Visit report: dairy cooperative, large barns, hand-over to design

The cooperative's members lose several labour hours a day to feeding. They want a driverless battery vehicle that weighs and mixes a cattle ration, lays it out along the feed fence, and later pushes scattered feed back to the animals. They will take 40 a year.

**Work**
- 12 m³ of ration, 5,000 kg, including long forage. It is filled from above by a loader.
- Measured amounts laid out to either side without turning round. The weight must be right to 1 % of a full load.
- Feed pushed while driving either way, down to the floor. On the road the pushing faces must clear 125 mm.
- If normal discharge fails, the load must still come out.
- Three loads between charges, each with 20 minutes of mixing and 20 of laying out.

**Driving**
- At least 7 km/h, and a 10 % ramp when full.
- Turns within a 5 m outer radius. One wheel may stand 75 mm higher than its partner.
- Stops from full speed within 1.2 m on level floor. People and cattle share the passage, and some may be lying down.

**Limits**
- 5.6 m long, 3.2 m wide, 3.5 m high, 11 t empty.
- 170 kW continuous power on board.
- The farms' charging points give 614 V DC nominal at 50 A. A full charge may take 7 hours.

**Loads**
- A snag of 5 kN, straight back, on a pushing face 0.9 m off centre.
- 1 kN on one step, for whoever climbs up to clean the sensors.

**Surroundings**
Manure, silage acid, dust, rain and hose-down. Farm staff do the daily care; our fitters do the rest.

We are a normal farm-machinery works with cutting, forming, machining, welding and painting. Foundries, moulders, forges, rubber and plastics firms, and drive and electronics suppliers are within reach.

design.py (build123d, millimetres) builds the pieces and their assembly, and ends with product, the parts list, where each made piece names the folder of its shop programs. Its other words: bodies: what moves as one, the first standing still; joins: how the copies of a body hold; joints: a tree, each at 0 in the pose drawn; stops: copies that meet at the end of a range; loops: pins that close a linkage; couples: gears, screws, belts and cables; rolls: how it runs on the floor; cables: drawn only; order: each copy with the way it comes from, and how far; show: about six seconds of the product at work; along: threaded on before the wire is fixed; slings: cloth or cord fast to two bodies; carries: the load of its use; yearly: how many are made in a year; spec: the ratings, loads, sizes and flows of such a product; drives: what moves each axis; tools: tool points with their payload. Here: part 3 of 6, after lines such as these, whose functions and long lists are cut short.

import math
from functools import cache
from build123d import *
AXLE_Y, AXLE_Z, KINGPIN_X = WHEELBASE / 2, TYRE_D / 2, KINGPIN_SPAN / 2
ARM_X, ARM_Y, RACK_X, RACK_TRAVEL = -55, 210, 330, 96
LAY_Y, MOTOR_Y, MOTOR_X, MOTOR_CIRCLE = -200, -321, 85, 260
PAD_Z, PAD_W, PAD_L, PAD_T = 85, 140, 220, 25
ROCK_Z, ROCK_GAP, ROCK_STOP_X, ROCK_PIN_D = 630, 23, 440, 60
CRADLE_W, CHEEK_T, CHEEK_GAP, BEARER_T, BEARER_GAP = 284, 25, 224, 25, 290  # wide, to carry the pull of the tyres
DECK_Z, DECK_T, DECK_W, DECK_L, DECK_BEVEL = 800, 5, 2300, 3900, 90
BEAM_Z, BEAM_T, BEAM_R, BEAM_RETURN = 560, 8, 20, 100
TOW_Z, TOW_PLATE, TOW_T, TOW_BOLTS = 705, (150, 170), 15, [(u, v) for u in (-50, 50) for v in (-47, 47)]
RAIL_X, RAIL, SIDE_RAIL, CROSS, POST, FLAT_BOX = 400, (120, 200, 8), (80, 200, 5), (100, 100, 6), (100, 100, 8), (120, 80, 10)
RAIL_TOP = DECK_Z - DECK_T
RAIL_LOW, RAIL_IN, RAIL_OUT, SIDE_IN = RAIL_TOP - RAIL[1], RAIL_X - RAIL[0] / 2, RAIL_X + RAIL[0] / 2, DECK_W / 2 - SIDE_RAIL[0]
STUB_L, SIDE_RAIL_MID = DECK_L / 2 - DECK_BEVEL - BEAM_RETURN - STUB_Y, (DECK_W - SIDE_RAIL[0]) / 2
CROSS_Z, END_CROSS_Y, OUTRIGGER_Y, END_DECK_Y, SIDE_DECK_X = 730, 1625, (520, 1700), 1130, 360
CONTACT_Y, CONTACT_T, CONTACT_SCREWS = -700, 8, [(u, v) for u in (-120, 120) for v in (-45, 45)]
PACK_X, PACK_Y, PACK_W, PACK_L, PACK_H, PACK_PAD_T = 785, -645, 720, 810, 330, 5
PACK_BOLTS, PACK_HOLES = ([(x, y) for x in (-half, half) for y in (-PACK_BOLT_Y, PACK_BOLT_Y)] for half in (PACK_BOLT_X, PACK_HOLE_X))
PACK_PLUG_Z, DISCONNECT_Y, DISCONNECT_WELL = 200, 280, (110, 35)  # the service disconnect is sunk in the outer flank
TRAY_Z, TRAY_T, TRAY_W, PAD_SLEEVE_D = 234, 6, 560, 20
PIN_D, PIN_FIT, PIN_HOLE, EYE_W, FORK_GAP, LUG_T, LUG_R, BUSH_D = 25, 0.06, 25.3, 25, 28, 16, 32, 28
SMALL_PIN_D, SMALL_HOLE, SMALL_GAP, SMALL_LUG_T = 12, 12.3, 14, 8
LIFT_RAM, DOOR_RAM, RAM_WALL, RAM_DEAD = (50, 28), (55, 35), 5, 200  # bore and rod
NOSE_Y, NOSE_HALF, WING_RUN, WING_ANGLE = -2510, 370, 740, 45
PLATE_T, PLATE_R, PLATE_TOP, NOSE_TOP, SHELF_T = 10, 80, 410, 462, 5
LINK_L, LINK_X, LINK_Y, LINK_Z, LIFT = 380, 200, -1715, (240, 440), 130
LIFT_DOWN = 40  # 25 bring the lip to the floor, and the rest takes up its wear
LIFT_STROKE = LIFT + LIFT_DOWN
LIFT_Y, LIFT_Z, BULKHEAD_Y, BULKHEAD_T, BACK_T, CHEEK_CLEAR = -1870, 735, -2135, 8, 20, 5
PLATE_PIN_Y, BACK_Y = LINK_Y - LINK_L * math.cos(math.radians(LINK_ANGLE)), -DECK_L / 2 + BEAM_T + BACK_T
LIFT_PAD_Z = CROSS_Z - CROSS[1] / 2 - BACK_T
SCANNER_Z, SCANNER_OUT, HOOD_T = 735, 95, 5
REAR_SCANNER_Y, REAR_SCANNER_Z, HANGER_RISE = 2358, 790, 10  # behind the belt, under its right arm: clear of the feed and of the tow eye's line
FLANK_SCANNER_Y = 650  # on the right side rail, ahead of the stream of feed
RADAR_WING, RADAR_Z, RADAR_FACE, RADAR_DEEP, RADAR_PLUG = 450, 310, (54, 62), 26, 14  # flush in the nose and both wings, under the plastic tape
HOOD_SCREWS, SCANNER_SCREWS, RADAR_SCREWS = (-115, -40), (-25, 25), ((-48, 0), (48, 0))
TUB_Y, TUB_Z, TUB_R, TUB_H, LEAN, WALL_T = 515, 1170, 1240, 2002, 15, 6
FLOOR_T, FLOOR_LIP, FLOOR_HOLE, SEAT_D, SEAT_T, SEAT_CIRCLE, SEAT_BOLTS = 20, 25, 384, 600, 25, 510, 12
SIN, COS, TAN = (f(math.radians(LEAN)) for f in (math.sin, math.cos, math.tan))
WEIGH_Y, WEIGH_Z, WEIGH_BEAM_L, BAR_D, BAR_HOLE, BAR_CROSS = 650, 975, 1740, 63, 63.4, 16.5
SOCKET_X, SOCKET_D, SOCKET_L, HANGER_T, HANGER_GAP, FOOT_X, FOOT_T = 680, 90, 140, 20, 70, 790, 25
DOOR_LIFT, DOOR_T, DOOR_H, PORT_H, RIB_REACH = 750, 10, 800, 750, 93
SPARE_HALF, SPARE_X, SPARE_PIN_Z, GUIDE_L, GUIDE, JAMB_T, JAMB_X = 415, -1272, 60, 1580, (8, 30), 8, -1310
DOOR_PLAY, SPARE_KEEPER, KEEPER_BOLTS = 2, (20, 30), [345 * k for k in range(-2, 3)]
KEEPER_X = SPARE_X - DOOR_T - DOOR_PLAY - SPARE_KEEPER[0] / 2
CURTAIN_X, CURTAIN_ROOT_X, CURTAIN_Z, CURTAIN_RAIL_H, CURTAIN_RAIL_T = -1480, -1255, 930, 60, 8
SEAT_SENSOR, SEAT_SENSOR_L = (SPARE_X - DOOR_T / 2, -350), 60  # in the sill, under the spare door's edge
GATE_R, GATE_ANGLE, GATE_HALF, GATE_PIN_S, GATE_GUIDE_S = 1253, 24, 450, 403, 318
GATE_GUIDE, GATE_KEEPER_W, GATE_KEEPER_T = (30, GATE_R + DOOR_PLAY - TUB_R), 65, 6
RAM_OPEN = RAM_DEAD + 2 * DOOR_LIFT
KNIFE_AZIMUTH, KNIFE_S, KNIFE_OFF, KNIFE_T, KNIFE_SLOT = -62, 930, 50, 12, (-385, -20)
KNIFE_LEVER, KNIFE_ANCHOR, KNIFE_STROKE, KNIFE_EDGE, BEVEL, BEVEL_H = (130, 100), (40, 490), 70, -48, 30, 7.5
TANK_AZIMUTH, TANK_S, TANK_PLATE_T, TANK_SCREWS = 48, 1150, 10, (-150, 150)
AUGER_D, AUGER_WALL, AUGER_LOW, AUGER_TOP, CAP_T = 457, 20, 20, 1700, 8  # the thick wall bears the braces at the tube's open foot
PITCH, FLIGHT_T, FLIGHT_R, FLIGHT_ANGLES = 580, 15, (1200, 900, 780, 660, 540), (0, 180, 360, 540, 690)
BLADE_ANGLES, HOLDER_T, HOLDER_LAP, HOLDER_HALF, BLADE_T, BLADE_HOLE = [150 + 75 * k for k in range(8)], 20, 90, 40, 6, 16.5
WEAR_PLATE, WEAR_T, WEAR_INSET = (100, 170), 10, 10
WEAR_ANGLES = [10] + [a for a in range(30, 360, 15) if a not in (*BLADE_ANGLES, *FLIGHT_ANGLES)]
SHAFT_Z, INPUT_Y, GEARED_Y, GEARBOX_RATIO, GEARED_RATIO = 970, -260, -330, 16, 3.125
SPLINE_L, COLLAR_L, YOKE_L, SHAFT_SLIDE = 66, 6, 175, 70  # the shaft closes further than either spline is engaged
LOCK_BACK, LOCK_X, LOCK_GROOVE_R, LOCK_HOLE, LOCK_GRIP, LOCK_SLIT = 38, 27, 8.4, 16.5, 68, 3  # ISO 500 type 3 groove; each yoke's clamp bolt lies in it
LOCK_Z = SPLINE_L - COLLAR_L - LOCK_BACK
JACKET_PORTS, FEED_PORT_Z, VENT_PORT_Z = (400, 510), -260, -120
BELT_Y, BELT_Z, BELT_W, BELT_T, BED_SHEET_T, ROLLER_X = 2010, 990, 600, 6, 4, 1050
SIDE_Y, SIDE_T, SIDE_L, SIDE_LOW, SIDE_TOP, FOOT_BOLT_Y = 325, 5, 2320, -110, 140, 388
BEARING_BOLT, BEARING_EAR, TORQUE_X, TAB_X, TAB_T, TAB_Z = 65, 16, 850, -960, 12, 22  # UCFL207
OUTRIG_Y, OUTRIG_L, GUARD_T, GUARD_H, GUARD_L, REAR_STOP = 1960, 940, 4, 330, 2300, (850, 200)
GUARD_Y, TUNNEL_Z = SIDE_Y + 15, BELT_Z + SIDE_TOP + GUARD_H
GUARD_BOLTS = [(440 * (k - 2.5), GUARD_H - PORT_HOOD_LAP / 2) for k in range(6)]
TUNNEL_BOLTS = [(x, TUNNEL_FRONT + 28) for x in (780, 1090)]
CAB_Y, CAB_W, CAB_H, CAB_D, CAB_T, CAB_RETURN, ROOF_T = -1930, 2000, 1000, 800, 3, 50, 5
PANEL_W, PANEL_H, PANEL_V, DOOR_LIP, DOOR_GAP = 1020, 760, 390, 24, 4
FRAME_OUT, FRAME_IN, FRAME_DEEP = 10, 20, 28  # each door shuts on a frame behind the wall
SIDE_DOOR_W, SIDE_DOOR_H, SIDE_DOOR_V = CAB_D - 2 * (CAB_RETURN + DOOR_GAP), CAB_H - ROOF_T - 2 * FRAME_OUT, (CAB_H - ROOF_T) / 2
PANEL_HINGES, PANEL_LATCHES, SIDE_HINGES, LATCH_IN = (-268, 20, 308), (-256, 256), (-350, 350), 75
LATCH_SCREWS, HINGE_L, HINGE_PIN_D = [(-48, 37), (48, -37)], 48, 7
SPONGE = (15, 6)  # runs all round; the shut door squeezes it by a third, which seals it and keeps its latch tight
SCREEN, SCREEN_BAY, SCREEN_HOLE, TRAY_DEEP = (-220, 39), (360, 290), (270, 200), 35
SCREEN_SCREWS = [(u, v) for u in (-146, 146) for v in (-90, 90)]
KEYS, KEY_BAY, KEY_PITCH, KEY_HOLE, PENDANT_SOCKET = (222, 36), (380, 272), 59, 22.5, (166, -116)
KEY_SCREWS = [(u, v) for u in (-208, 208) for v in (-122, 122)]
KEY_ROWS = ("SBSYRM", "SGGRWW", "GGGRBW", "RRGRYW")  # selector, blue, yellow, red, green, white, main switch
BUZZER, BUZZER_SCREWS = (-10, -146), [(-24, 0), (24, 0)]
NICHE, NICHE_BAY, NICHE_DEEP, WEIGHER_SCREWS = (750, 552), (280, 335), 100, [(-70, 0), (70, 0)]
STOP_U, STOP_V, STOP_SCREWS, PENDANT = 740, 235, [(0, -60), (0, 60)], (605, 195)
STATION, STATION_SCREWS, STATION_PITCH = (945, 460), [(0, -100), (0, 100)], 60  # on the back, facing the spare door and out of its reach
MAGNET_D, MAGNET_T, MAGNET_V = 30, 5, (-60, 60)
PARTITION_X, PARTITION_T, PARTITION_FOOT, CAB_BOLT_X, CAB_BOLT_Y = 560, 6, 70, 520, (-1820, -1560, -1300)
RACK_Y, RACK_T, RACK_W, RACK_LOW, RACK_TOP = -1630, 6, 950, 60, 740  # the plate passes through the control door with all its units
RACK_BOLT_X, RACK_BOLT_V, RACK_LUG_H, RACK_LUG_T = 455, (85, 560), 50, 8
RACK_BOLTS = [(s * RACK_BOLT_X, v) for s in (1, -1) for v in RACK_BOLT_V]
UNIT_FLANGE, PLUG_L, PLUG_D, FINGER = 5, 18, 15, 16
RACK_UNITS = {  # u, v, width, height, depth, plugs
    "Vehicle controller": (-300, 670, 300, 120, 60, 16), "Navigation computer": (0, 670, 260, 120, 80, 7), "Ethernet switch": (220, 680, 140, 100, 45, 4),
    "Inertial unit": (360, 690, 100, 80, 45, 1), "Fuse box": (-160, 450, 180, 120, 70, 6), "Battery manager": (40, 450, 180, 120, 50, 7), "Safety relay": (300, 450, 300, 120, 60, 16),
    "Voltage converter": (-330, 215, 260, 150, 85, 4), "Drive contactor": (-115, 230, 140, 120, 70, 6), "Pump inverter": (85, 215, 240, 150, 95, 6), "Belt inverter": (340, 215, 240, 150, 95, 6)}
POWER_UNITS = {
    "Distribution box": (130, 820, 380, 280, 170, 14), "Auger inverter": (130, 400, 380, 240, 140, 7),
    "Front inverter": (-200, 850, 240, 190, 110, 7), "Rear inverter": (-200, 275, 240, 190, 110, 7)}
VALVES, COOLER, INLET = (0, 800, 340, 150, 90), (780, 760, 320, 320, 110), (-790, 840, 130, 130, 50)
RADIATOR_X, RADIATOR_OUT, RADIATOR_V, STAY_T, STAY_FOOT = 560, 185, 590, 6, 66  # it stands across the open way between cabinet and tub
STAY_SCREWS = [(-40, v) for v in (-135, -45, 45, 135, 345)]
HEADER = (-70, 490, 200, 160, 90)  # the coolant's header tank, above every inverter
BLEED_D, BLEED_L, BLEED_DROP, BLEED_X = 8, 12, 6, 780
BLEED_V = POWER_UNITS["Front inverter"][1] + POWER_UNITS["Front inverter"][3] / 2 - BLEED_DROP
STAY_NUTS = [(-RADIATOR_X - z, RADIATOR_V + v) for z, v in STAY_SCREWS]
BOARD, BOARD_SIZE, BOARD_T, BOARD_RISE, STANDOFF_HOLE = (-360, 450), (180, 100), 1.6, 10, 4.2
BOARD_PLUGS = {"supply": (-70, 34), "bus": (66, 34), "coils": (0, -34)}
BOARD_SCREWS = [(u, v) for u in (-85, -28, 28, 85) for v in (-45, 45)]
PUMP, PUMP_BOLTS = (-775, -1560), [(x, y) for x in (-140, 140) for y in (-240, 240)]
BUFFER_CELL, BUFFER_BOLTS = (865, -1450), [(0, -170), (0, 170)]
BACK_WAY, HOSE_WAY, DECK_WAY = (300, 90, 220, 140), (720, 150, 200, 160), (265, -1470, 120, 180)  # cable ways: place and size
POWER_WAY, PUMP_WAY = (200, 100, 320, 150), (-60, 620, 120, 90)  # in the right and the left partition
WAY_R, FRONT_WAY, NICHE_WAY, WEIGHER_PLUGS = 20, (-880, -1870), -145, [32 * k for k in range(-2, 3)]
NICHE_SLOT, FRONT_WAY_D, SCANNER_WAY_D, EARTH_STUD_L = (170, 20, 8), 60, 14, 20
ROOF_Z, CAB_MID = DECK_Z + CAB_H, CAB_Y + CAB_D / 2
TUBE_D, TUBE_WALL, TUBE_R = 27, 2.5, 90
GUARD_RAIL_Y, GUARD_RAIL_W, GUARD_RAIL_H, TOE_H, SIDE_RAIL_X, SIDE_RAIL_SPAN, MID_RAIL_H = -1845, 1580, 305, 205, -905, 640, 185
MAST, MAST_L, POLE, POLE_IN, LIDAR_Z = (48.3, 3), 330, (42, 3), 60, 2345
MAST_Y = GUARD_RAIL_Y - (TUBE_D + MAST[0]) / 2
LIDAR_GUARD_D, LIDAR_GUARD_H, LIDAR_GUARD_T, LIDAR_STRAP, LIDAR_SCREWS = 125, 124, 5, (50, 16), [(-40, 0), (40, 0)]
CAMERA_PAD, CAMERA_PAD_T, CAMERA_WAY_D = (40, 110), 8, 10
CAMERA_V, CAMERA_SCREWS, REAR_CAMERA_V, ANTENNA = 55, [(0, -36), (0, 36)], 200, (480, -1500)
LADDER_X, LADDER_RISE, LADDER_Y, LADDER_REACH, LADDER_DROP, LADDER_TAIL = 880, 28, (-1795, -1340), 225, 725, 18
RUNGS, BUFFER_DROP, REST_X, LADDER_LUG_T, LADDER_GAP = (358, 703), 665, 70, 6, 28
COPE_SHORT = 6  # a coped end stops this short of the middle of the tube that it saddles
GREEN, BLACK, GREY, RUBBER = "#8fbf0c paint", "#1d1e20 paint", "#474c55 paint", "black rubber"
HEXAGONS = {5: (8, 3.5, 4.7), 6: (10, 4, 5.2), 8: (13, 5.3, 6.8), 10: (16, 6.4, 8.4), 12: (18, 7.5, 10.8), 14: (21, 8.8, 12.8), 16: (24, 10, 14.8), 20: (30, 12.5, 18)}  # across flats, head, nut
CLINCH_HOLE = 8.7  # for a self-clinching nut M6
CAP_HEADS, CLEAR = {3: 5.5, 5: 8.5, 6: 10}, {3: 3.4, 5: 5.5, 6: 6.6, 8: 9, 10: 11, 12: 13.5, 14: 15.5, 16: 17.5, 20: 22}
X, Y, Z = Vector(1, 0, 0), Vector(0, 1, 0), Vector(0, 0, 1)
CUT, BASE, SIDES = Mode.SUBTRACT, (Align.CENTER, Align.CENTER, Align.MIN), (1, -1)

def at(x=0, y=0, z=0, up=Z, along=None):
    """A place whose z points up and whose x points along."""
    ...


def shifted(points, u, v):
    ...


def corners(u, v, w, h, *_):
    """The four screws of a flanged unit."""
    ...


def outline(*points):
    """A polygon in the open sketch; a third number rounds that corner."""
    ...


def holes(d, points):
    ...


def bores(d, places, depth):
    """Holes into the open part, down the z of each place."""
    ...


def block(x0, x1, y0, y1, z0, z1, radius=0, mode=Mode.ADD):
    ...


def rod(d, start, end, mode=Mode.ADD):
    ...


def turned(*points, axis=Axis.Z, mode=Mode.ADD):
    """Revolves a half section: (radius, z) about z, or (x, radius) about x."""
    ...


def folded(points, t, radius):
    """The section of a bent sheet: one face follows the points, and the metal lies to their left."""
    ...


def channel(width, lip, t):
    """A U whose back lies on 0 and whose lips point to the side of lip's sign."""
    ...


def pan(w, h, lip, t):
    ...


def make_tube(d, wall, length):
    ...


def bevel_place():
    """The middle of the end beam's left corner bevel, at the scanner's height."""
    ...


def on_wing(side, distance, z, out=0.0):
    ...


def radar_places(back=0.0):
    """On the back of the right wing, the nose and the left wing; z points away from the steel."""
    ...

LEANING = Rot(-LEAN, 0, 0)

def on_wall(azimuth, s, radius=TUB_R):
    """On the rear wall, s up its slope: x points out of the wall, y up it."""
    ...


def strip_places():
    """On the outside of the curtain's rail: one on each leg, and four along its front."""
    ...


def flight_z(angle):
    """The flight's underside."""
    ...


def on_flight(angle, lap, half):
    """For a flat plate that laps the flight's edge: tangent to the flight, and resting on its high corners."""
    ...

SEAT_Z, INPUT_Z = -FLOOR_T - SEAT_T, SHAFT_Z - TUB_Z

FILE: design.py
# ---------------------------------------------------------------- cabinet

def cabinet_wall():
    extrude(Plane.XZ * channel(CAB_W, -CAB_RETURN, CAB_T), CAB_H - ROOF_T, dir=Y)


@cache
def make_cabinet_front():
    with BuildPart() as part:
        cabinet_wall()
        with BuildSketch():
            RectangleRounded(PANEL_W + 2 * DOOR_GAP, 2 * (PANEL_V + PANEL_H / 2 + DOOR_GAP), 6)
            with Locations(NICHE):
                RectangleRounded(*NICHE_BAY, 3)
            for s in SIDES:
                with Locations(*shifted(STOP_SCREWS, s * STOP_U, STOP_V)):
                    Circle(CLEAR[5] / 2)
                with Locations((s * STOP_U, STOP_V)):
                    Circle(8)
        extrude(amount=-CAB_T, mode=CUT)
    return part.part


@cache
def make_cabinet_back():
    with BuildPart() as part:
        cabinet_wall()
        with BuildSketch():
            with Locations(*[(s * BACK_WAY[0], BACK_WAY[1]) for s in SIDES]):
                RectangleRounded(*BACK_WAY[2:], WAY_R)
            with Locations(HOSE_WAY[:2]):
                RectangleRounded(*HOSE_WAY[2:], WAY_R)
            with Locations(COOLER[:2]):
                with GridLocations(0, 40, 1, 7):
                    RectangleRounded(250, 28, 3)
            with Locations(*corners(*COOLER), *STAY_NUTS, *corners(*INLET)):
                Circle(CLINCH_HOLE / 2)
            with Locations(INLET[:2]):
                Circle(25)
            with Locations((-BLEED_X, BLEED_V), STATION):
                Circle(SCANNER_WAY_D / 2)
            with Locations(*shifted(STATION_SCREWS, *STATION)):
                Circle(CLEAR[5] / 2)
        extrude(amount=-CAB_T, mode=CUT)
    return part.part


@cache
def make_cabinet_roof():
    with BuildPart() as part:
        with BuildSketch():
            RectangleRounded(CAB_W, CAB_D, 2 * CAB_T)
            holes(30, [(0, MAST_Y - CAB_MID)])
            holes(CLEAR[10], [(s * ANTENNA[0], ANTENNA[1] - CAB_MID) for s in SIDES])
            holes(12, [(s * (ANTENNA[0] - 45), ANTENNA[1] - CAB_MID) for s in SIDES])
        extrude(amount=ROOF_T)
    return part.part


@cache
def make_partition(side):
    """Its outer face lies on z = 0; its foot points into the middle bay."""
    units, (u, v, w, h) = (POWER_UNITS.values(), POWER_WAY) if side > 0 else ([VALVES], PUMP_WAY)
    with BuildPart() as part:
        extrude(Plane.YZ * folded([(CAB_H - ROOF_T, 0), (0, 0), (0, -PARTITION_FOOT - PARTITION_T)], PARTITION_T, PARTITION_T), CAB_D / 2 - CAB_T, both=True)
        bores(6, [Pos(*p) for unit in units for p in corners(*unit)], PARTITION_T)
        with BuildSketch():
            with Locations((u, v)):
                RectangleRounded(w, h, WAY_R)
        extrude(amount=-PARTITION_T, mode=CUT)
        block(*sorted((-side * CAB_D / 2, side * (CAB_T + FRAME_DEEP + 5 - CAB_D / 2))), 0, PARTITION_T, -PARTITION_FOOT - PARTITION_T, -PARTITION_FOOT / 2, mode=CUT)  # clears the control door's frame
        bores(CLEAR[12], [at(side * (y - CAB_MID), PARTITION_T, CAB_BOLT_X - PARTITION_X - PARTITION_T, Y) for y in CAB_BOLT_Y], PARTITION_T)
    return part.part


@cache
def make_equipment_plate():
    with BuildPart() as part:
        with BuildSketch():
            outline((-RACK_W / 2, RACK_LOW, 10), (RACK_W / 2, RACK_LOW, 10), (RACK_W / 2, RACK_TOP, 10), (-RACK_W / 2, RACK_TOP, 10))
            holes(CLEAR[8], RACK_BOLTS)
            holes(6, [p for unit in RACK_UNITS.values() for p in corners(*unit)])
            holes(STANDOFF_HOLE, shifted(BOARD_SCREWS, *BOARD))
        extrude(amount=-RACK_T)
    return part.part


@cache
def make_rack_lug():
    """Stands on a partition, with its tapped hole at the origin."""
    reach, half = PARTITION_X - RACK_BOLT_X, RACK_LUG_H / 2
    with BuildPart() as part:
        with BuildSketch():
            outline((-20, -half, 10), (reach, -half), (reach, half), (-20, half, 10))
            holes(8, [(0, 0)])
        extrude(amount=RACK_LUG_T)
    return part.part


@cache
def make_radiator_stay():
    """The radiator lies on z = 0, over the window, and the header tank above it."""
    w, h = COOLER[2:4]
    edge, top = HEADER[0] + HEADER[2] / 2 + 10, HEADER[1] + HEADER[3] / 2 + 10
    with BuildPart() as part:
        extrude(Plane.XZ.offset(h / 2 + 10) * folded([(w / 2 + 10, 0), (-RADIATOR_OUT, 0), (-RADIATOR_OUT, -STAY_FOOT)], STAY_T, STAY_T), h / 2 + 10 + top, dir=Y)
        block(25 - w / 2, w / 2 - 25, 25 - h / 2, h / 2 - 25, -STAY_T, 0, 10, CUT)
        block(edge, w, h / 2 + 10, top + h, -STAY_T, 0, 30, CUT)
        bores(6, [Pos(*p) for p in corners(0, 0, w, h) + corners(*HEADER)], STAY_T)
        bores(CLEAR[6], [at(-RADIATOR_OUT, v, z, -X) for z, v in STAY_SCREWS], STAY_T)
    return part.part


@cache
def make_edge_trim(w, h, t, r=WAY_R):
    """Lines a window in a sheet that lies from z = -t to 0."""
    with BuildPart() as part:
        block(-w / 2, w / 2, -h / 2, h / 2, -t, 0, r)
        for z in (-t - 2, 0):
            block(-w / 2 - 5, w / 2 + 5, -h / 2 - 5, h / 2 + 5, z, z + 2, r + 5)
        block(2 - w / 2, w / 2 - 2, 2 - h / 2, h / 2 - 2, -t - 2, 2, r - 2, CUT)
    return part.part


def make_cable_entry(place, w, h, t, r=WAY_R):
    """A split rubber plate that shuts a window, and grips each cable that crosses it."""
    with BuildPart() as part:
        block(-w / 2, w / 2, -h / 2, h / 2, -t, 0, r)
        for z in (-t - 4, 0):
            block(-w / 2 - 5, w / 2 + 5, -h / 2 - 5, h / 2 + 5, z, z + 4, r + 5)
        for run in CABLES:
            points = [Plane(place).to_local_coords(Vector(p)) for _, p, _ in run["through"]]
            for a, b in zip(points, points[1:]):
                if a.Z * b.Z <= 0 and abs(a.X) < w / 2 and abs(a.Y) < h / 2:
                    bores(run["d"], [Pos(a.X, a.Y, 4)], t + 8)
    return part.part


@cache
def make_grommet(hole, bore, t):
    """Lines a hole in a sheet that lies from z = -t to 0."""
    r = hole / 2
    with BuildPart() as part:
        turned((bore / 2, 2), (r + 3, 2), (r + 3, 0), (r, 0), (r, -t), (r + 1.5, -t), (r, -t - 2), (bore / 2, -t - 2))
    return part.part


@cache
def make_earth_stud():
    with BuildPart() as part:
        turned((0, 0), (9, 0), (9, 8), (4, 8), (4, EARTH_STUD_L), (0, EARTH_STUD_L))
        with BuildSketch(Plane.XY.offset(8)):
            RegularPolygon(HEXAGONS[8][0] / 2, 6, major_radius=False)
        extrude(amount=HEXAGONS[8][2])
    return part.part


def latch_holes(width, heights):
    for v in heights:
        with BuildSketch() as shape:
            with Locations((LATCH_IN - width / 2, v)):
                RectangleRounded(100, 56, 6)
                with Locations(*LATCH_SCREWS):
                    Circle(CLEAR[5] / 2)
        extrude(shape.sketch, -CAB_T, mode=CUT)


@cache
def make_control_door():
    with BuildPart() as part:
        pan(PANEL_W, PANEL_H, -DOOR_LIP, CAB_T)
        with BuildSketch():
            for centre, size in ((SCREEN, SCREEN_BAY), (KEYS, KEY_BAY)):
                with Locations(centre):
                    RectangleRounded(*size, 3)
            with Locations(*shifted(KEY_SCREWS, *KEYS), *shifted(BUZZER_SCREWS, *BUZZER)):
                Circle(CLEAR[5] / 2)
            with Locations(BUZZER):
                Circle(6)
        extrude(amount=-CAB_T, mode=CUT)
        latch_holes(PANEL_W, PANEL_LATCHES)
    return part.part


@cache
def make_side_door(vented=False):
    """The left one, which shuts the hydraulic bay, lets in the oil cooler's air."""
    with BuildPart() as part:
        pan(SIDE_DOOR_W, SIDE_DOOR_H, -DOOR_LIP, CAB_T)
        if vented:
            with BuildSketch():
                with GridLocations(0, 640, 1, 2):
                    with GridLocations(200, 24, 2, 5):
                        SlotOverall(170, 8)
            extrude(amount=-CAB_T, mode=CUT)
        latch_holes(SIDE_DOOR_W, [0])
    return part.part


@cache
def make_door_frame(w, h):
    """For a door of that size: a gutter all round the opening, which carries the sponge; the latch bears on its back."""
    with BuildPart() as part:
        pan(w + 2 * FRAME_OUT, h + 2 * FRAME_OUT, FRAME_DEEP, CAB_T)
        block(FRAME_IN - w / 2, w / 2 - FRAME_IN, FRAME_IN - h / 2, h / 2 - FRAME_IN, 0, CAB_T, 6, CUT)
    return part.part

@cache
def make_door_sponge(w, h):
    u, v, (wide, high) = w / 2 + CAB_T, h / 2 + CAB_T, SPONGE
    with BuildPart() as part:
        block(-u, u, -v, v, 0, high)
        block(wide - u, u - wide, wide - v, v - wide, 0, high, mode=CUT)
    return part.part


@cache
def make_screen_tray():
    with BuildPart() as part:
        pan(SCREEN_BAY[0] + 2 * CAB_T, SCREEN_BAY[1] + 2 * CAB_T, TRAY_DEEP, CAB_T)
        with BuildSketch():
            RectangleRounded(*SCREEN_HOLE, 3)
            with Locations(*SCREEN_SCREWS):
                Circle(CLEAR[5] / 2)
        extrude(amount=CAB_T, mode=CUT)
    return part.part


def keys(kinds):
    return [((column - 2.5) * KEY_PITCH, (1.5 - row) * KEY_PITCH) for row, line in enumerate(KEY_ROWS) for column, kind in enumerate(line) if kind in kinds]


@cache
def make_key_tray():
    w, h = KEY_BAY[0] / 2 + CAB_T, KEY_BAY[1] / 2 + CAB_T
    half = [(w, 0), (w, TRAY_DEEP - CAB_T), (w + 27, TRAY_DEEP - CAB_T)]
    with BuildPart() as part:
        extrude(Plane.XZ * folded([(-u, z) for u, z in half[::-1]] + half, CAB_T, CAB_T), h - 2 * CAB_T, both=True)
        extrude(Plane.YZ * channel(2 * h, TRAY_DEEP, CAB_T), w - 2 * CAB_T, both=True)
        bores(KEY_HOLE, [Pos(*p, CAB_T) for p in keys("SBYRGWM")], CAB_T)  # IEC 60947-5-1, 22 mm
        bores(12.5, [Pos(*PENDANT_SOCKET, CAB_T)], CAB_T)
        bores(CLEAR[5], [Pos(*p, TRAY_DEEP) for p in KEY_SCREWS], CAB_T)
    return part.part


@cache
def make_weigher_niche():
    with BuildPart() as part:
        pan(NICHE_BAY[0] + 2 * CAB_T, NICHE_BAY[1] + 2 * CAB_T, NICHE_DEEP, CAB_T)
        bores(CLEAR[5], [Pos(*p, CAB_T) for p in WEIGHER_SCREWS], CAB_T)
        w, h, r = NICHE_SLOT
        block(-w / 2, w / 2, NICHE_WAY - h / 2, NICHE_WAY + h / 2, 0, CAB_T, r, CUT)
    return part.part


@cache
def make_hinge_frame():
    """About y; its leaf lies on z = -8, and two lugs stop the door at 90 degrees."""
    half = HINGE_L / 2
    with BuildPart() as part:
        for s in SIDES:
            rod(14, (0, s * 10.2, 0), (0, s * half, 0))
            block(-4, 4, *sorted((s * 10.2, s * half)), 0, 14)
            block(-8, 4, *sorted((s * 10.2, s * half)), 4, 14)
            block(2, 7, *sorted((s * 10.2, s * half)), -8, 0)
        block(2, 16, -half, half, -8, -7.2)
        block(9, 16, -half, half, -8, -4)
        rod(HINGE_PIN_D + 0.06, (0, -half, 0), (0, half, 0), CUT)
    return part.part


@cache
def make_hinge_pin():
    r = HINGE_PIN_D / 2
    with BuildPart() as part:
        turned((0, 3), (r + 2, 3), (r + 2, 0), (r, 0), (r, 1 - HINGE_L), (r - 1, -HINGE_L), (0, -HINGE_L))
    return part.part


@cache
def make_hinge_leaf():
    with BuildPart() as part:
        rod(13, (0, -10, 0), (0, 10, 0))
        block(-18, -2, -10, 10, -8, -4)
        rod(HINGE_PIN_D + 0.06, (0, -10, 0), (0, 10, 0), CUT)
    return part.part


@cache
def make_latch_body():
    with BuildPart() as part:
        block(-60, 60, -45, 45, 0, 3, 10)
        block(-26, 26, -26, 26, -26, 0, 8)
        rod(46, (0, 0, -18), (0, 0, 3), CUT)
        rod(10.06, (0, 0, -26), (0, 0, 0), CUT)
        bores(CLEAR[5], [Pos(*p, 3) for p in LATCH_SCREWS], 3)
    return part.part


@cache
def make_latch_cam():
    behind = CAB_T + FRAME_DEEP
    with BuildPart() as part:
        turned((0, -12), (20, -12), (20, -17.9), (5, -17.9), (5, -26.1), (9, -26.1), (9, -behind), (0, -behind))
        block(-20, 20, -4, 4, -13, 3, 3)
        block(-70, 12, -11, 11, -behind - 4, -behind, 6)
    return part.part


@cache
def make_touchscreen():
    with BuildPart() as part:
        block(-158, 158, -125, 125, 0, 14, 10)
        block(-125, 125, -94, 94, 12, 14, mode=CUT)
        block(1 - SCREEN_HOLE[0] / 2, SCREEN_HOLE[0] / 2 - 1, 1 - SCREEN_HOLE[1] / 2, SCREEN_HOLE[1] / 2 - 1, -42, 0, 4)
        bores(5, [at(*p, 0, -Z) for p in SCREEN_SCREWS], 10)
    return part.part


@cache
def make_slab(w, h, t):
    with BuildPart() as part:
        Box(w, h, t, align=BASE)
    return part.part


@cache
def make_weigher():
    with BuildPart() as part:
        block(-105, 105, -95, 95, 0, 65, 12)
        for v in (-38, 38):
            block(-78, 78, v - 30, v + 30, 63, 65, mode=CUT)
        for u in WEIGHER_PLUGS:
            rod(20, (u, -94, 35), (u, -115, 35))
        bores(5, [at(*p, 0, -Z) for p in WEIGHER_SCREWS], 10)
    return part.part


@cache
def make_button(kind="button"):
    with BuildPart() as part:
        turned((0, -45), (9, -45), (9, -16), (11, -16), (11, 0), (15, 0), (15, 8), (12, 10), (12, 12), (0, 13))
        if kind == "selector":
            block(-3, 3, -13, 13, 10, 26, 2)
        if kind == "main":
            block(-32, 32, -32, 32, 0, 8, 5)
            rod(52, (0, 0, 8), (0, 0, 16))
            block(-6, 6, -25, 25, 16, 32, 4)
    return part.part


@cache
def make_bezel_nut():
    with BuildPart() as part:
        with BuildSketch():
            RegularPolygon(14, 8, major_radius=False)
            holes(22, [(0, 0)])
        extrude(amount=7)
    return part.part


@cache
def make_pendant_socket():
    with BuildPart() as part:
        turned((0, -10), (6, -10), (6, 0), (9, 0), (9, 6), (7, 6), (7, 26), (0, 26))
    return part.part


@cache
def make_pendant():
    with BuildPart() as part:
        with BuildSketch():
            outline((-46, 110, 25), (-46, 35, 30), (-30, -15, 60), (-42, -110, 22), (42, -110, 22), (30, -15, 60), (46, 35, 30), (46, 110, 25))
        extrude(amount=42)
        rod(34, (-18, 78, 42), (-18, 78, 62))
        rod(16, (20, 78, 42), (20, 78, 50))
        turned((0, 42), (20, 42), (7, 54), (6, 72), (11, 78), (8, 88), (0, 90))
        block(-22, 22, -88, -38, 40, 42, 4, CUT)
        bores(MAGNET_D + 0.1, [at(0, v, 0, -Z) for v in MAGNET_V], MAGNET_T)
    return part.part


@cache
def make_magnet():
    with BuildPart() as part:
        Cylinder(MAGNET_D / 2, MAGNET_T, align=BASE)
    return part.part


@cache
def make_stop_box():
    with BuildPart() as part:
        block(-37, 37, -77, 77, 0, 52, 8)
        bores(5, [at(*p, 0, -Z) for p in STOP_SCREWS], 10)
    return part.part


@cache
def make_door_station():
    with BuildPart() as part:
        block(-37, 37, -2 * STATION_PITCH - 5, 2 * STATION_PITCH + 5, 0, 52, 8)
        bores(5, [at(*p, 0, -Z) for p in STATION_SCREWS], 10)
    return part.part


@cache
def make_stop_button(d, height):
    with BuildPart() as part:
        turned((0, 0), (14, 0), (14, height - 12), (d / 2, height - 12), (d / 2, height - 4), (d / 4, height), (0, height))
    return part.part


def unit_plugs(w, h, depth, plugs):
    """Diameter and places of a unit's plugs: in one row, or staggered in two, with a finger's room between them."""
    step = (w - 40) / plugs
    rows = 1 if step >= PLUG_D + FINGER else 2
    return min(36, rows * step - FINGER, depth / (rows + 1)), [(round((k + 0.5) * step + 20 - w / 2), -h / 2 - PLUG_L, round(depth * (k % rows + 0.5) / rows) + 2) for k in range(plugs)]


@cache
def make_unit(w, h, depth, plugs, cooled=False):
    """A sealed, finned case on a flange, with its plugs along the lower edge; a cold plate has a bleed nipple at its top."""
    with BuildPart() as part:
        block(-w / 2, w / 2, -h / 2, h / 2, 0, UNIT_FLANGE, 5)
        block(20 - w / 2, w / 2 - 20, -h / 2, h / 2, UNIT_FLANGE, depth, 5)
        with Locations((0, 0, depth)):
            with GridLocations((w - 60) / 5, 0, 5, 1):
                Box((w - 60) / 10, h - 24, 12, mode=CUT)
        d, tips = unit_plugs(w, h, depth, plugs)
        with Locations(*[at(*tip, Y) for tip in tips]):
            Cylinder(d / 2, PLUG_L, align=BASE)
        if cooled:
            rod(BLEED_D, (0, h / 2 - BLEED_DROP, depth), (0, h / 2 - BLEED_DROP, depth + BLEED_L))
        bores(CLEAR[6], [Pos(*p, UNIT_FLANGE) for p in corners(0, 0, w, h)], UNIT_FLANGE)
    return part.part


@cache
def make_valve_bank():
    w, h, depth = VALVES[2:]
    with BuildPart() as part:
        block(-w / 2, w / 2, -h / 2, h / 2, 0, UNIT_FLANGE, 5)
        block(20 - w / 2, w / 2 - 20, -45, 45, UNIT_FLANGE, depth, 3)
        for u in (48 * (k - 2.5) for k in range(6)):
            rod(38, (u, -110, 45), (u, 110, 45))
            for v in (-20, 20):
                rod(20, (u, v, depth - 1), (u, v, depth + PLUG_L))
        for u, z in ((-1, 40), (1, 35), (1, 72)):
            rod(28, (u * (w / 2 - 21), 0, z), (u * w / 2, 0, z))
        bores(CLEAR[6], [Pos(*p, UNIT_FLANGE) for p in corners(0, 0, w, h)], UNIT_FLANGE)
    return part.part


@cache
def make_cooler(filler=False):
    w, h, depth = COOLER[2:]
    with BuildPart() as part:
        block(-w / 2, w / 2, -h / 2, h / 2, 0, UNIT_FLANGE, 5)
        block(20 - w / 2, w / 2 - 20, 10 - h / 2, h / 2 - 10, UNIT_FLANGE, 60, 5)
        with GridLocations(20, 0, 12, 1):
            Box(16, h - 70, 60, align=BASE, mode=CUT)
        turned((122, 59), (128, 59), (128, depth), (122, depth))
        rod(90, (0, 0, 59), (0, 0, depth))
        for s in SIDES:
            rod(28, (s * 100, 11 - h / 2, 35), (s * 100, -h / 2 - PLUG_L, 35))
        if filler:
            rod(22, (HEADER[0], h / 2 - 11, 35), (HEADER[0], h / 2 + PLUG_L, 35))
        with PolarLocations(83, 7):
            with Locations((0, 0, 85)):
                Box(82, 44, 3, rotation=(30, 0, 0))
        bores(CLEAR[6], [Pos(*p, UNIT_FLANGE) for p in corners(0, 0, w, h)], UNIT_FLANGE)
    return part.part


@cache
def make_header_tank():
    """Pressure cap on top, outlet below, and a port for the bleed line on its face."""
    w, h, depth = HEADER[2:]
    with BuildPart() as part:
        block(-w / 2, w / 2, -h / 2, h / 2, 0, UNIT_FLANGE, 5)
        block(20 - w / 2, w / 2 - 20, -h / 2, h / 2, UNIT_FLANGE, depth, 20)
        rod(40, (0, h / 2, depth / 2), (0, h / 2 + 12, depth / 2))
        rod(56, (0, h / 2 + 12, depth / 2), (0, h / 2 + 30, depth / 2))
        rod(22, (0, -h / 2, 35), (0, -h / 2 - PLUG_L, 35))
        rod(BLEED_D, (0, h / 2 - 20, depth), (0, h / 2 - 20, depth + BLEED_L))
        bores(CLEAR[6], [Pos(*p, UNIT_FLANGE) for p in corners(0, 0, w, h)], UNIT_FLANGE)
    return part.part


@cache
def make_charging_inlet():
    w, h, depth = INLET[2:]
    with BuildPart() as part:
        block(-w / 2, w / 2, -h / 2, h / 2, 0, UNIT_FLANGE, 8)
        turned((0, -30), (22, -30), (22, 0), (44, 0), (44, depth - 8), (47, depth - 8), (47, depth), (0, depth))
        bores(CLEAR[6], [Pos(*p, UNIT_FLANGE) for p in corners(0, 0, w, h)], UNIT_FLANGE)
    return part.part


@cache
def make_power_pack():
    with BuildPart() as part:
        block(-160, 160, -260, 260, 0, 20, 10)
        block(-155, 155, -215, 215, 20, 270, 20)
        turned((0, 270), (115, 270), (115, 285), (95, 285), (95, 540), (80, 570), (0, 570))
        block(-45, 45, -135, -85, 380, 470, 6)
        rod(60, (-90, -160, 270), (-90, -160, 320))
        rod(80, (80, 160, 270), (80, 160, 350))
        rod(30, (-100, 160, 270), (-100, 160, 300))
        rod(24, (0, -134, 425), (0, -155, 425))
        block(-150, -118, -90, -50, 270, 340, 4)  # the hand pump, and its lever, which swings out through the open side door
        rod(16, (-134, -70, 330), (-134, -70, 620))
        bores(12, [Pos(*p, 20) for p in PUMP_BOLTS], 20)
    return part.part


@cache
def make_buffer_battery():
    with BuildPart() as part:
        block(-40, 40, -190, 190, 0, 20, 8)
        block(-85, 85, -150, 150, 0, 200, 8)
        for y in (-110, 110):
            rod(18, (-50, y, 200), (-50, y, 218))
        bores(12, [Pos(*p, 20) for p in BUFFER_BOLTS], 20)
    return part.part


@cache
def make_valve_board():
    with BuildPart() as part:
        with BuildSketch():
            RectangleRounded(*BOARD_SIZE, 3)
            holes(3.2, BOARD_SCREWS)
        extrude(amount=BOARD_T)
    return part.part


# ---------------------------------------------------------------- rails, mast and ladder

def bent_tube(*points):
    with BuildLine() as path:
        FilletPolyline(*points, radius=TUBE_R)
    with BuildSketch(Plane(points[0], z_dir=Vector(points[1]) - Vector(points[0]))) as section:
        Circle(TUBE_D / 2)
        Circle(TUBE_D / 2 - TUBE_WALL, mode=CUT)
    sweep(section.sketch, path.line)


@cache
def make_hoop(span):
    with BuildPart() as part:
        bent_tube((-span / 2, 0, 0), (-span / 2, GUARD_RAIL_H, 0), (span / 2, GUARD_RAIL_H, 0), (span / 2, 0, 0))
    return part.part


@cache
def make_coped_tube(span):
    """Saddles two tubes that lie along x, span apart."""
    with BuildPart() as part:
        with BuildSketch():
            Circle(TUBE_D / 2)
            Circle(TUBE_D / 2 - TUBE_WALL, mode=CUT)
        extrude(amount=span / 2 - COPE_SHORT, both=True)
        for s in SIDES:
            rod(TUBE_D, (-TUBE_D, 0, s * span / 2), (TUBE_D, 0, s * span / 2), CUT)
    return part.part


@cache
def make_stringer():
    with BuildPart() as part:
        bent_tube((-LADDER_TAIL, 0, 0), (LADDER_REACH, 0, 0), (LADDER_REACH, -LADDER_DROP, 0))
        rod(SMALL_HOLE, (0, 0, -TUBE_D), (0, 0, TUBE_D), CUT)
        rod(CLEAR[8], (LADDER_REACH - TUBE_D, -BUFFER_DROP, 0), (LADDER_REACH + TUBE_D, -BUFFER_DROP, 0), CUT)
    return part.part


@cache
def make_ladder_lug():
    with BuildPart() as part:
        with BuildSketch():
            outline((-38, -LADDER_RISE), (38, -LADDER_RISE), (30, 32, 26), (-30, 32, 26))
            holes(SMALL_HOLE, [(0, 0)])
        extrude(amount=LADDER_LUG_T)
    return part.part


@cache
def make_ladder_buffer():
    length = LADDER_X + LADDER_REACH - TUBE_D / 2 - CAB_W / 2 - 3
    with BuildPart() as part:
        turned((0, length), (13, length), (17, 0), (4, 0), (4, 16), (0, 16))
    return part.part


@cache
def make_tube_plug():
    r = TUBE_D / 2
    with BuildPart() as part:
        turned((0, 3), (r - 2, 3), (r, 1), (r, 0), (r - TUBE_WALL + 0.02, 0), (r - TUBE_WALL + 0.02, -8), (r - TUBE_WALL - 1, -10), (0, -10))
    return part.part


@cache
def make_toe_plate():
    with BuildPart() as part:
        with BuildSketch():
            Rectangle(GUARD_RAIL_W - TUBE_D, TOE_H, align=(Align.CENTER, Align.MIN))
        extrude(amount=CAB_T / 2, both=True)
    return part.part


@cache
def make_mast():
    with BuildPart() as part:
        add(make_tube(*MAST, MAST_L))
        bores(CAMERA_WAY_D, [at(0, -MAST[0] / 2, CAMERA_V, -Y)], 6)
    return part.part


@cache
def make_camera_pad():
    with BuildPart() as part:
        with BuildSketch():
            RectangleRounded(*CAMERA_PAD, 3)
            holes(5, CAMERA_SCREWS)
            holes(CAMERA_WAY_D, [(0, 0)])
        extrude(amount=CAMERA_PAD_T)
    return part.part


@cache
def make_lidar_guard():
    r, t = LIDAR_GUARD_D / 2, LIDAR_GUARD_T
    with BuildPart() as part:
        extrude(Plane.YZ * folded([(0, 0), (r + LIDAR_STRAP[1], 0), (r + LIDAR_STRAP[1], LIDAR_GUARD_H - t)], t, t), LIDAR_STRAP[0] / 2, both=True)
        Cylinder(r, t, align=BASE)
        bores(CLEAR[5], [Pos(*p, t) for p in LIDAR_SCREWS], t)
        bores(24, [Pos(0, 0, t)], t)
    return part.part


@cache
def make_lidar_lid():
    with BuildPart() as part:
        with BuildSketch():
            Circle(LIDAR_GUARD_D / 2)
            Rectangle(LIDAR_STRAP[0], LIDAR_GUARD_D / 2 + LIDAR_STRAP[1], align=(Align.CENTER, Align.MIN))
        extrude(amount=LIDAR_GUARD_T)
    return part.part


@cache
def make_lidar_body():
    with BuildPart() as part:
        turned((0, 0), (54, 0), (54, 26), (46, 26), (46, 80), (54, 80), (54, 100), (48, 106), (0, 106))
        bores(5, [at(*p, 0, -Z) for p in LIDAR_SCREWS], 10)
    return part.part


@cache
def make_antenna():
    with BuildPart() as part:
        turned((0, 0), (72, 0), (75, 18), (66, 42), (40, 58), (0, 62))
        bores(10, [at(up=-Z)], 20)
    return part.part


# ---------------------------------------------------------------- where things stand

def fork(place, gap=FORK_GAP, t=LUG_T):
    """Two plates, one each side of place."""
    return [place * Pos(0, 0, gap / 2), place * Pos(0, 0, -gap / 2 - t)]


def on(places, *within):
    """Every place of within, on each of places."""
    return [p * q for p in places for q in within]


def spots(points, z=0, turn=Location()):
    return [Pos(u, v, z) * turn for u, v in points]


def point(place, x=0, y=0, z=0):
    return list((place * Pos(x, y, z)).position)


def way(place, x=0, y=0, z=1):
    return list((place * Pos(x, y, z)).position - place.position)


def ram(base, stroke, short=0):
    """Barrel and rod of a cylinder that stands so much short of full stretch."""
    return base, base * Pos(RAM_DEAD + 2 * stroke - short)


HERE, OVER, HALF_TURN, ALONG_X = Location(), Rot(180, 0, 0), Rot(0, 0, 180), Rot(0, 90, 0)
ENDS = [Location(), HALF_TURN]
AXLES = on(ENDS, Pos(0, -AXLE_Y, AXLE_Z))
KNUCKLES = on(AXLES, Pos(KINGPIN_X), Pos(-KINGPIN_X) * Rot(0, 180, 0))
AXLE_PADS = on(AXLES, *[Pos(s * RAIL_X, 0, PAD_Z) for s in SIDES])
MOTORS = on(AXLES, Pos(MOTOR_X, MOTOR_Y))
ROCKER = at(0, -AXLE_Y, ROCK_Z, -Y)
FLAG = ROCKER * Pos(0, 0, BEARER_GAP / 2 + BEARER_T)
PACKS = [Pos(s * PACK_X, y, z + PACK_PAD_T) * Rot(0, 0, 90 - 90 * s) for y, z in ((PACK_Y, DECK_Z), (0, TRAY_Z + TRAY_T)) for s in SIDES]
UPPER_FEET, LOWER_FEET = on(PACKS[:2], *spots(PACK_HOLES)), on(PACKS[2:], *spots(PACK_BOLTS))
ARCHES = [(s * SIDE_RAIL_MID, e) for s in SIDES for e in SIDES]
CONTACTS = at(DECK_W / 2, CONTACT_Y, RAIL_TOP - RAIL[1] / 2, X)

LINK_WAY = Vector(0, PLATE_PIN_Y - LINK_Y, -LIFT / 2).normalized()
LINKS = on(ENDS, *[at(s * LINK_X, LINK_Y, z, X * s, LINK_WAY) for z in LINK_Z for s in SIDES])
LINK_EYES = on(LINKS, Pos(), Pos(LINK_L))
LIFT_RAMS = [ram(end * at(0, LIFT_Y, LIFT_Z, X, -Z), LIFT_STROKE, LIFT_DOWN) for end in ENDS]
LIFT_PADS = on(ENDS, *[Pos(s * LINK_X, -END_CROSS_Y, LIFT_PAD_Z) for s in SIDES])
TOWS = on(ENDS, at(0, -DECK_L / 2, TOW_Z, -Y))
HOODS = [bevel_place(), at(RAIL_X, REAR_SCANNER_Y, REAR_SCANNER_Z, Y, -X), at(DECK_W / 2 + BEAM_T, FLANK_SCANNER_Y, SCANNER_Z, X)]
SCANNERS = on(HOODS, at(0, -HOOD_T, SCANNER_OUT, Y))
RADARS = on(ENDS, *radar_places())

TUB = Pos(0, TUB_Y, TUB_Z)
TUB_ENDS = [TUB * HALF_TURN, TUB]
WEIGHS = [at(s * SOCKET_X, TUB_Y + y, WEIGH_Z, X * s, Y * s) for y in (-WEIGH_Y, WEIGH_Y) for s in SIDES]
WEIGH_BOLTS = [at(*p.position, Y if p.position.Y < TUB_Y else -Y) for p in WEIGHS]
FEET = [Pos(s * (FOOT_X + FOOT_T / 2), TUB_Y + y, DECK_Z + FLAT_BOX[1]) for y in (-WEIGH_Y, WEIGH_Y) for s in SIDES]
SPARE_KEEPERS = [TUB * at(KEEPER_X, s * (SPARE_HALF - SPARE_KEEPER[1] / 2), GUIDE_L / 2, Z, X * s) for s in SIDES]
STRIPS, SILL = on([TUB], *strip_places()), TUB * Pos(*SEAT_SENSOR, -DOOR_PLAY)
SPARE_PIN_X = SPARE_X - DOOR_T - RIB_REACH
SPARE_FOOT, SPARE_HEAD = (TUB * at(SPARE_PIN_X, 0, SPARE_PIN_Z + rise, -Y) for rise in (0, RAM_OPEN))
GATE_FOOT, GATE_HEAD = (TUB * on_wall(0, GATE_PIN_S + rise, GATE_R + RIB_REACH) * Rot(0, 180, 0) for rise in (0, RAM_OPEN))
DOOR_RAMS = [ram(GATE_HEAD * Rot(0, 0, -90), DOOR_LIFT), ram(SPARE_HEAD * Rot(0, 0, -90), DOOR_LIFT)]
GATE_GUIDE_ANGLE = GATE_ANGLE + math.degrees((GATE_GUIDE[0] / 2 + DOOR_PLAY) / TUB_R)
GATE_GUIDES = [TUB * LEANING * Rot(0, 0, s * GATE_GUIDE_ANGLE) * Pos(0, TUB_R + GATE_GUIDE[1] / 2, GATE_GUIDE_S + GUIDE_L / 2) for s in SIDES]
GATE_KEEPERS = [guide * at(0, GATE_GUIDE[1] / 2, 0, Y, X * s) for guide, s in zip(GATE_GUIDES, SIDES)]
KNIVES = on(TUB_ENDS, on_wall(KNIFE_AZIMUTH, KNIFE_S, TUB_R + KNIFE_OFF))
ACTUATOR_ANGLE = math.degrees(math.atan2(KNIFE_LEVER[1] - KNIFE_ANCHOR[1], KNIFE_LEVER[0] - KNIFE_ANCHOR[0]))
ACTUATORS = on(KNIVES, Pos(*KNIFE_ANCHOR) * Rot(0, 0, ACTUATOR_ANGLE))
TANK = TUB * on_wall(TANK_AZIMUTH, TANK_S) * ALONG_X
FLIGHT_PLACES = [TUB * Rot(0, 0, a) * Pos(0, 0, flight_z(a) - AUGER_LOW) for a in FLIGHT_ANGLES[:4]]
HOLDERS = [TUB * on_flight(a, HOLDER_LAP, HOLDER_HALF) for a in BLADE_ANGLES]
WEAR_PLATES = [TUB * on_flight(a, WEAR_PLATE[0] + WEAR_INSET, WEAR_PLATE[1] / 2) * Pos(-WEAR_INSET) for a in WEAR_ANGLES]
GEARED = at(0, GEARED_Y, SHAFT_Z, Z, -Y)
YOKES = [TUB * at(0, INPUT_Y - COLLAR_L, INPUT_Z, -Y), at(0, GEARED_Y + COLLAR_L, SHAFT_Z, Y, -X)]
LOCKS = on(YOKES, at(LOCK_X, 0, LOCK_Z, -Y))

CONVEYOR = Pos(0, BELT_Y, BELT_Z)
BELT_SIDES = on([CONVEYOR * end for end in ENDS], at(0, -SIDE_Y, 0, -Y))
ROLLERS = [CONVEYOR * at(s * ROLLER_X, 0, 0, -Y) for s in SIDES]
ROLLER_ENDS = on(ROLLERS, Pos(), Rot(0, 180, 0))
BEARINGS = on(ROLLER_ENDS, Pos(0, 0, SIDE_Y + SIDE_T))
TABS = [CONVEYOR * at(TAB_X, s * (SIDE_Y + SIDE_T + TAB_Z), 0, X) for s in SIDES]
GUARD = CONVEYOR * at(0, GUARD_Y, SIDE_TOP, Y, -X)
HOOD_FIXINGS = [GUARD * Pos(*p, GUARD_T) for p in GUARD_BOLTS] + [Pos(s * x, y, TUNNEL_Z) for s in SIDES for x, y in TUNNEL_BOLTS]

FACE, BACK = at(0, CAB_Y, DECK_Z, -Y), at(0, CAB_Y + CAB_D, DECK_Z, Y, -X)
PARTITIONS = [at(s * (PARTITION_X + PARTITION_T), CAB_MID, DECK_Z, X * s, Y * s) for s in SIDES]
RACK = at(0, RACK_Y, DECK_Z, -Y)
PANEL = FACE * Pos(0, PANEL_V)
SIDE_DOORS = [at(s * CAB_W / 2, CAB_MID, DECK_Z + SIDE_DOOR_V, X * s, Y) for s in SIDES]
DOORS = [(PANEL, PANEL_W, PANEL_HINGES, PANEL_LATCHES), *[(door, SIDE_DOOR_W, SIDE_HINGES, [0]) for door in SIDE_DOORS]]
HINGES = [door * Pos((w + DOOR_GAP) / 2, v, 8) for door, w, heights, _ in DOORS for v in heights]
LATCHES = [door * Pos(LATCH_IN - w / 2, v) for door, w, _, heights in DOORS for v in heights]
FRAMES = [door * Pos(0, 0, -CAB_T - FRAME_DEEP) for door, *_ in DOORS]
SCREEN_TRAY, KEY_TRAY = (PANEL * Pos(*centre, -CAB_T - TRAY_DEEP) for centre in (SCREEN, KEYS))
WEIGHER_NICHE = FACE * Pos(*NICHE, -CAB_T - NICHE_DEEP)
STOPS = [FACE * Pos(s * STOP_U, STOP_V) for s in SIDES] + [GUARD * Pos(s * REAR_STOP[0], REAR_STOP[1], GUARD_T) for s in SIDES]
CAMERAS = on([at(0, MAST_Y - MAST[0] / 2, ROOF_Z + CAMERA_V, -Y), GUARD * Pos(0, REAR_CAMERA_V, GUARD_T)], Pos(0, 0, CAMERA_PAD_T))
COOLER_PLACE = BACK * Pos(*COOLER[:2], -CAB_T) * Rot(0, 180, 0)
RADIATOR_PLACE = at(RADIATOR_X, CAB_Y + CAB_D + RADIATOR_OUT, DECK_Z + RADIATOR_V, X)
HEADER_PLACE, STATION_PLACE = RADIATOR_PLACE * Pos(*HEADER[:2]), BACK * Pos(*STATION)
ENTRIES = {
    "Right entry": (BACK * Pos(-BACK_WAY[0], BACK_WAY[1]), *BACK_WAY[2:], CAB_T), "Left entry": (BACK * Pos(*BACK_WAY[:2]), *BACK_WAY[2:], CAB_T),
    "Deck entry": (Pos(*DECK_WAY[:2], DECK_Z), *DECK_WAY[2:], DECK_T), "Bay entry": (PARTITIONS[1] * Pos(*PUMP_WAY[:2]), *PUMP_WAY[2:], PARTITION_T),
    "Niche entry": (WEIGHER_NICHE * Pos(0, NICHE_WAY, CAB_T), *NICHE_SLOT[:2], CAB_T, NICHE_SLOT[2])}
EARTHS = [Pos(880, -1760, DECK_Z), PARTITIONS[0] * Pos(-250, 560), Pos(250, TUB_Y - WEIGH_Y, DECK_Z + FLAT_BOX[1]), TUB * at(500, -WEIGH_Y, -FLOOR_T - POST[1], -Z)]
LADDER = [at(LADDER_X, y, ROOF_Z + LADDER_RISE, -Y) for y in LADDER_Y]
LIDAR = Pos(0, MAST_Y, LIDAR_Z)
UNITS = {**{name: RACK * Pos(*unit[:2]) for name, unit in RACK_UNITS.items()}, **{name: PARTITIONS[0] * Pos(*unit[:2]) for name, unit in POWER_UNITS.items()}}
PINS = [*LINK_EYES, *[eye for cylinder in LIFT_RAMS + DOOR_RAMS for eye in cylinder]]
SMALL_PINS = [eye for knife in KNIVES for eye in (knife, knife * Pos(*KNIFE_ANCHOR), knife * Pos(*KNIFE_LEVER))]
POLE_L, RUNG_SPAN = LIDAR_Z - ROOF_Z - MAST_L + POLE_IN, LADDER_Y[1] - LADDER_Y[0]
REST_T, SPAR_L = LADDER_RISE - TUBE_D / 2, 2 * WEIGH_Y - POST[0]


def electric(name):
    return UNITS[name] * make_unit(*{**RACK_UNITS, **POWER_UNITS}[name][2:], name.endswith("inverter"))


def entry(name):
    return ENTRIES[name][0] * make_cable_entry(*ENTRIES[name])


def buttons(kinds, style="button"):
    return [KEY_TRAY * p * make_button(style) for p in spots(keys(kinds), CAB_T)]


# ---------------------------------------------------------------- cables and hoses

def fixed(place, *way):
    """A cable's end on the frame, and its first corners, in the coordinates of place."""
    return [("frame", [Vector(*point(place, *p)) for p in way])]


def loose(body, place, carried, onward):
    """A cable's end on a moving body; between the two lists of points it hangs free."""
    return [(body, fixed(place, *carried)[0][1]), *fixed(place, *onward)]


def outlet(place, tip, heading):
    return fixed(place, tip, Vector(tip) + heading)


def plug(name, k):
    return outlet(UNITS[name], unit_plugs(*{**RACK_UNITS, **POWER_UNITS}[name][2:])[1][k], -Y)

def cable(d, finish, first, moves, last):
    """moves: to one coordinate after another; a bare letter goes to that of the far end."""
    run, goal = list(first[-1][1]), last[-1][1][-1]
    for word in moves.split():
        run.append(Vector(*[(float(word[1:]) if word[1:] else far) if axis == word[0] else here for axis, here, far in zip("xyz", run[-1], goal)]))
    return rounded(d, finish, [*first[:-1], ("frame", run + last[-1][1][::-1]), *[(body, points[::-1]) for body, points in last[:-1]]])


def rounded(d, finish, runs):
    through = []
    for body, points in runs:
        points = [p for p, before in zip(points, [None] + points) if before is None or (p - before).length > 0.5]
        bends = [b for a, b, e in zip(points, points[1:], points[2:]) if (b - a).cross(e - b).length > 0.001 * (b - a).length * (e - b).length]
        points = [points[0], *bends, points[-1]]
        legs = [b - a for a, b in zip(points, points[1:])]
        cuts = [0, *[BEND * d * math.tan(math.radians(a.get_angle(b)) / 2) for a, b in zip(legs, legs[1:])], 0]
        for start, leg, before, after in zip(points, legs, cuts, cuts[1:]):
            share = min(1, leg.length / (before + after + 1e-9))
            stops = (before * share, leg.length - after * share)
            through += [[body, [round(v, 2) for v in start + leg.normalized() * s], [round(v, 4) for v in leg.normalized()]] for s in stops[stops[1] - stops[0] < 1:]]
    return {"d": d, "finish": finish, "through": through}


def pack_plug(k, y):
    return outlet(PACKS[k], (-PACK_W / 2 - 25, y, PACK_PLUG_Z), -X)


def board_plug(name):
    return outlet(RACK, (*shifted([BOARD_PLUGS[name]], *BOARD)[0], BOARD_RISE + BOARD_T + 10), Z)


def valve_port(section, side):
    return outlet(PARTITIONS[1] * Pos(*VALVES[:2]), (48 * (section - 2.5), 20 * side, VALVES[4] + PLUG_L), Z)


def valve_end(side, z):
    return outlet(PARTITIONS[1] * Pos(*VALVES[:2]), (side * VALVES[2] / 2, 0, z), X * side)


def earth(k):
    return outlet(EARTHS[k], (0, 0, EARTH_STUD_L), Z)


def jacket_port(k):
    return outlet(GEARED, (JACKET_PORTS[k], -180, 0), -Y)


def cooler_port(side, place=COOLER_PLACE):
    return outlet(place, (side * 100, -COOLER[3] / 2 - PLUG_L, 35), -Y)


def on_axle(e, place, tip, heading, sweep, turn):
    """The front axle rocks, so what leaves it makes a free sweep."""
    tip = Vector(tip)
    return outlet(place, tip, heading) if e else loose("axle rock", place, [tip, tip + heading * 10], [tip + sweep, tip + sweep + turn])


def motor_gland(e):
    return on_axle(e, MOTORS[e], (180, 30, 180), Z, (35, 100, 240), Z)


def brake_gland(e):
    return on_axle(e, MOTORS[e], (312, -120, 0), -Y, (-110, -60, 170), -X)


def steering_port(e, side):
    return on_axle(e, AXLES[e], (side * 145, ARM_Y, 62), Z, (0, 160, 160), Y)


def angle_plug(e):
    return on_axle(e, KNUCKLES[2 * e], (-42, 0, 164), -X, (-108, 0, 100), Z)


def lift_port(e, k):
    u = RAM_PORTS[k]
    return loose(("front", "rear")[e] + " lift barrel", LIFT_RAMS[e][0], [(u, 0, 62), (u, 0, 66)], [(u, 70, 130), (u, 71, 130)])


def down_wall(shell, azimuth, s, radius):
    """Points down the outside of the tub from s, to below its floor."""
    low = radius * math.cos(math.radians(azimuth)) * TAN - 45
    top, foot = (shell * on_wall(azimuth, height, radius) for height in (s, low))
    return [top.position, foot.position, foot.position - Z * 50, foot.position - Z * 51]


def metering_port(k):
    u, barrel = RAM_PORTS[k], DOOR_RAMS[0][0]
    top = GATE_PIN_S + RAM_OPEN - u
    return [("metering barrel", fixed(barrel, (u, 0, 62), (u, 0, 70))[0][1]),
            ("frame", fixed(barrel, (u, 0, 110), (u, 0, 300))[0][1] + down_wall(TUB, 41 - 0.7 * k, top, TUB_R + 60))]


def spare_port(k):
    """Down beside the cylinder, over the curtain's rail, and down the wall behind the counter-knife."""
    u, barrel, eye = RAM_PORTS[k], DOOR_RAMS[1][0], (TUB * Pos(SPARE_PIN_X + 14 * (k - 1), -SPARE_HALF, CURTAIN_Z + CURTAIN_RAIL_H / 2 + 10)).position
    drop = (barrel * Pos(u, 0, 175 - 21 * k)).position
    return [("spare barrel", fixed(barrel, (u, 0, 62), (u, 0, 66))[0][1]),
            ("frame", fixed(barrel, (u, 0, 72))[0][1] + [drop, Vector(eye.X, drop.Y, eye.Z), eye - Y * (110 - 20 * k)] + down_wall(TUB_ENDS[0], -66 - k, KNIFE_S - 40, TUB_R + 45))]


def actuator_gland(e):
    return [(("front", "rear")[e] + " actuator", fixed(ACTUATORS[e], (67, 98, 0), (67, 104, 0))[0][1]),
            ("frame", fixed(ACTUATORS[e], (150, 150, -45), (260, 150, -45))[0][1] + down_wall(TUB_ENDS[e], KNIFE_AZIMUTH + 3, KNIFE_S + 100, TUB_R + 40))]


def tank_port(side):
    start = (TANK * Pos(50 * side, -150, TANK_PLATE_T + 60)).position
    foot = start - (LEANING * Pos(0, 0, 1)).position * ((start.Z - TUB_Z + 30) / COS)
    return [("frame", [start, foot, foot - Z * 40, foot - Z * 41])]


def wing_plug(side, u, back):
    return on_wing(side, RADAR_WING + u * RADAR_PLUG, RADAR_Z, -PLATE_T - RADAR_DEEP - back).position


def radar_lead(e):
    """From the first radar of a plate, and in a free bow up to the main rail."""
    turn = wing_plug(1, 1, 60)
    carried = [wing_plug(1, 1, 0), turn, (RAIL_X, turn.Y, RADAR_Z), (RAIL_X, turn.Y + 30, RADAR_Z)]
    return loose(("front", "rear")[e] + " push plate", ENDS[e], carried, [(RAIL_X, -1800, RAIL_LOW - 50), (RAIL_X, -1800, RAIL_LOW - 49)])


def radar_link(e, side):
    """The bus from a wing's radar to the nose's."""
    back, start = NOSE_Y + PLATE_T + RADAR_DEEP, wing_plug(side, -1, 30)
    corner = start.X - side * (start.Y - back - 30) / math.tan(math.radians(WING_ANGLE))
    run = [wing_plug(side, -1, 0), start, (corner, back + 30, RADAR_Z), (side * RADAR_PLUG, back + 30, RADAR_Z), (side * RADAR_PLUG, back, RADAR_Z)]
    return rounded(5, RUBBER, [(("front", "rear")[e] + " push plate", fixed(ENDS[e], *run)[0][1])])


def scanner_lead(k):
    """Through the hood, or on the flank down its face and under the side rail."""
    v = sum(HOOD_SCREWS) / 2
    onward = [(0, v, -70), (0, v + 60, -70)] if k < 2 else [(0, v, 18), (0, -170, 18), (0, -170, -60)]
    return fixed(HOODS[k], (0, v, SCANNER_OUT - 50), *onward)
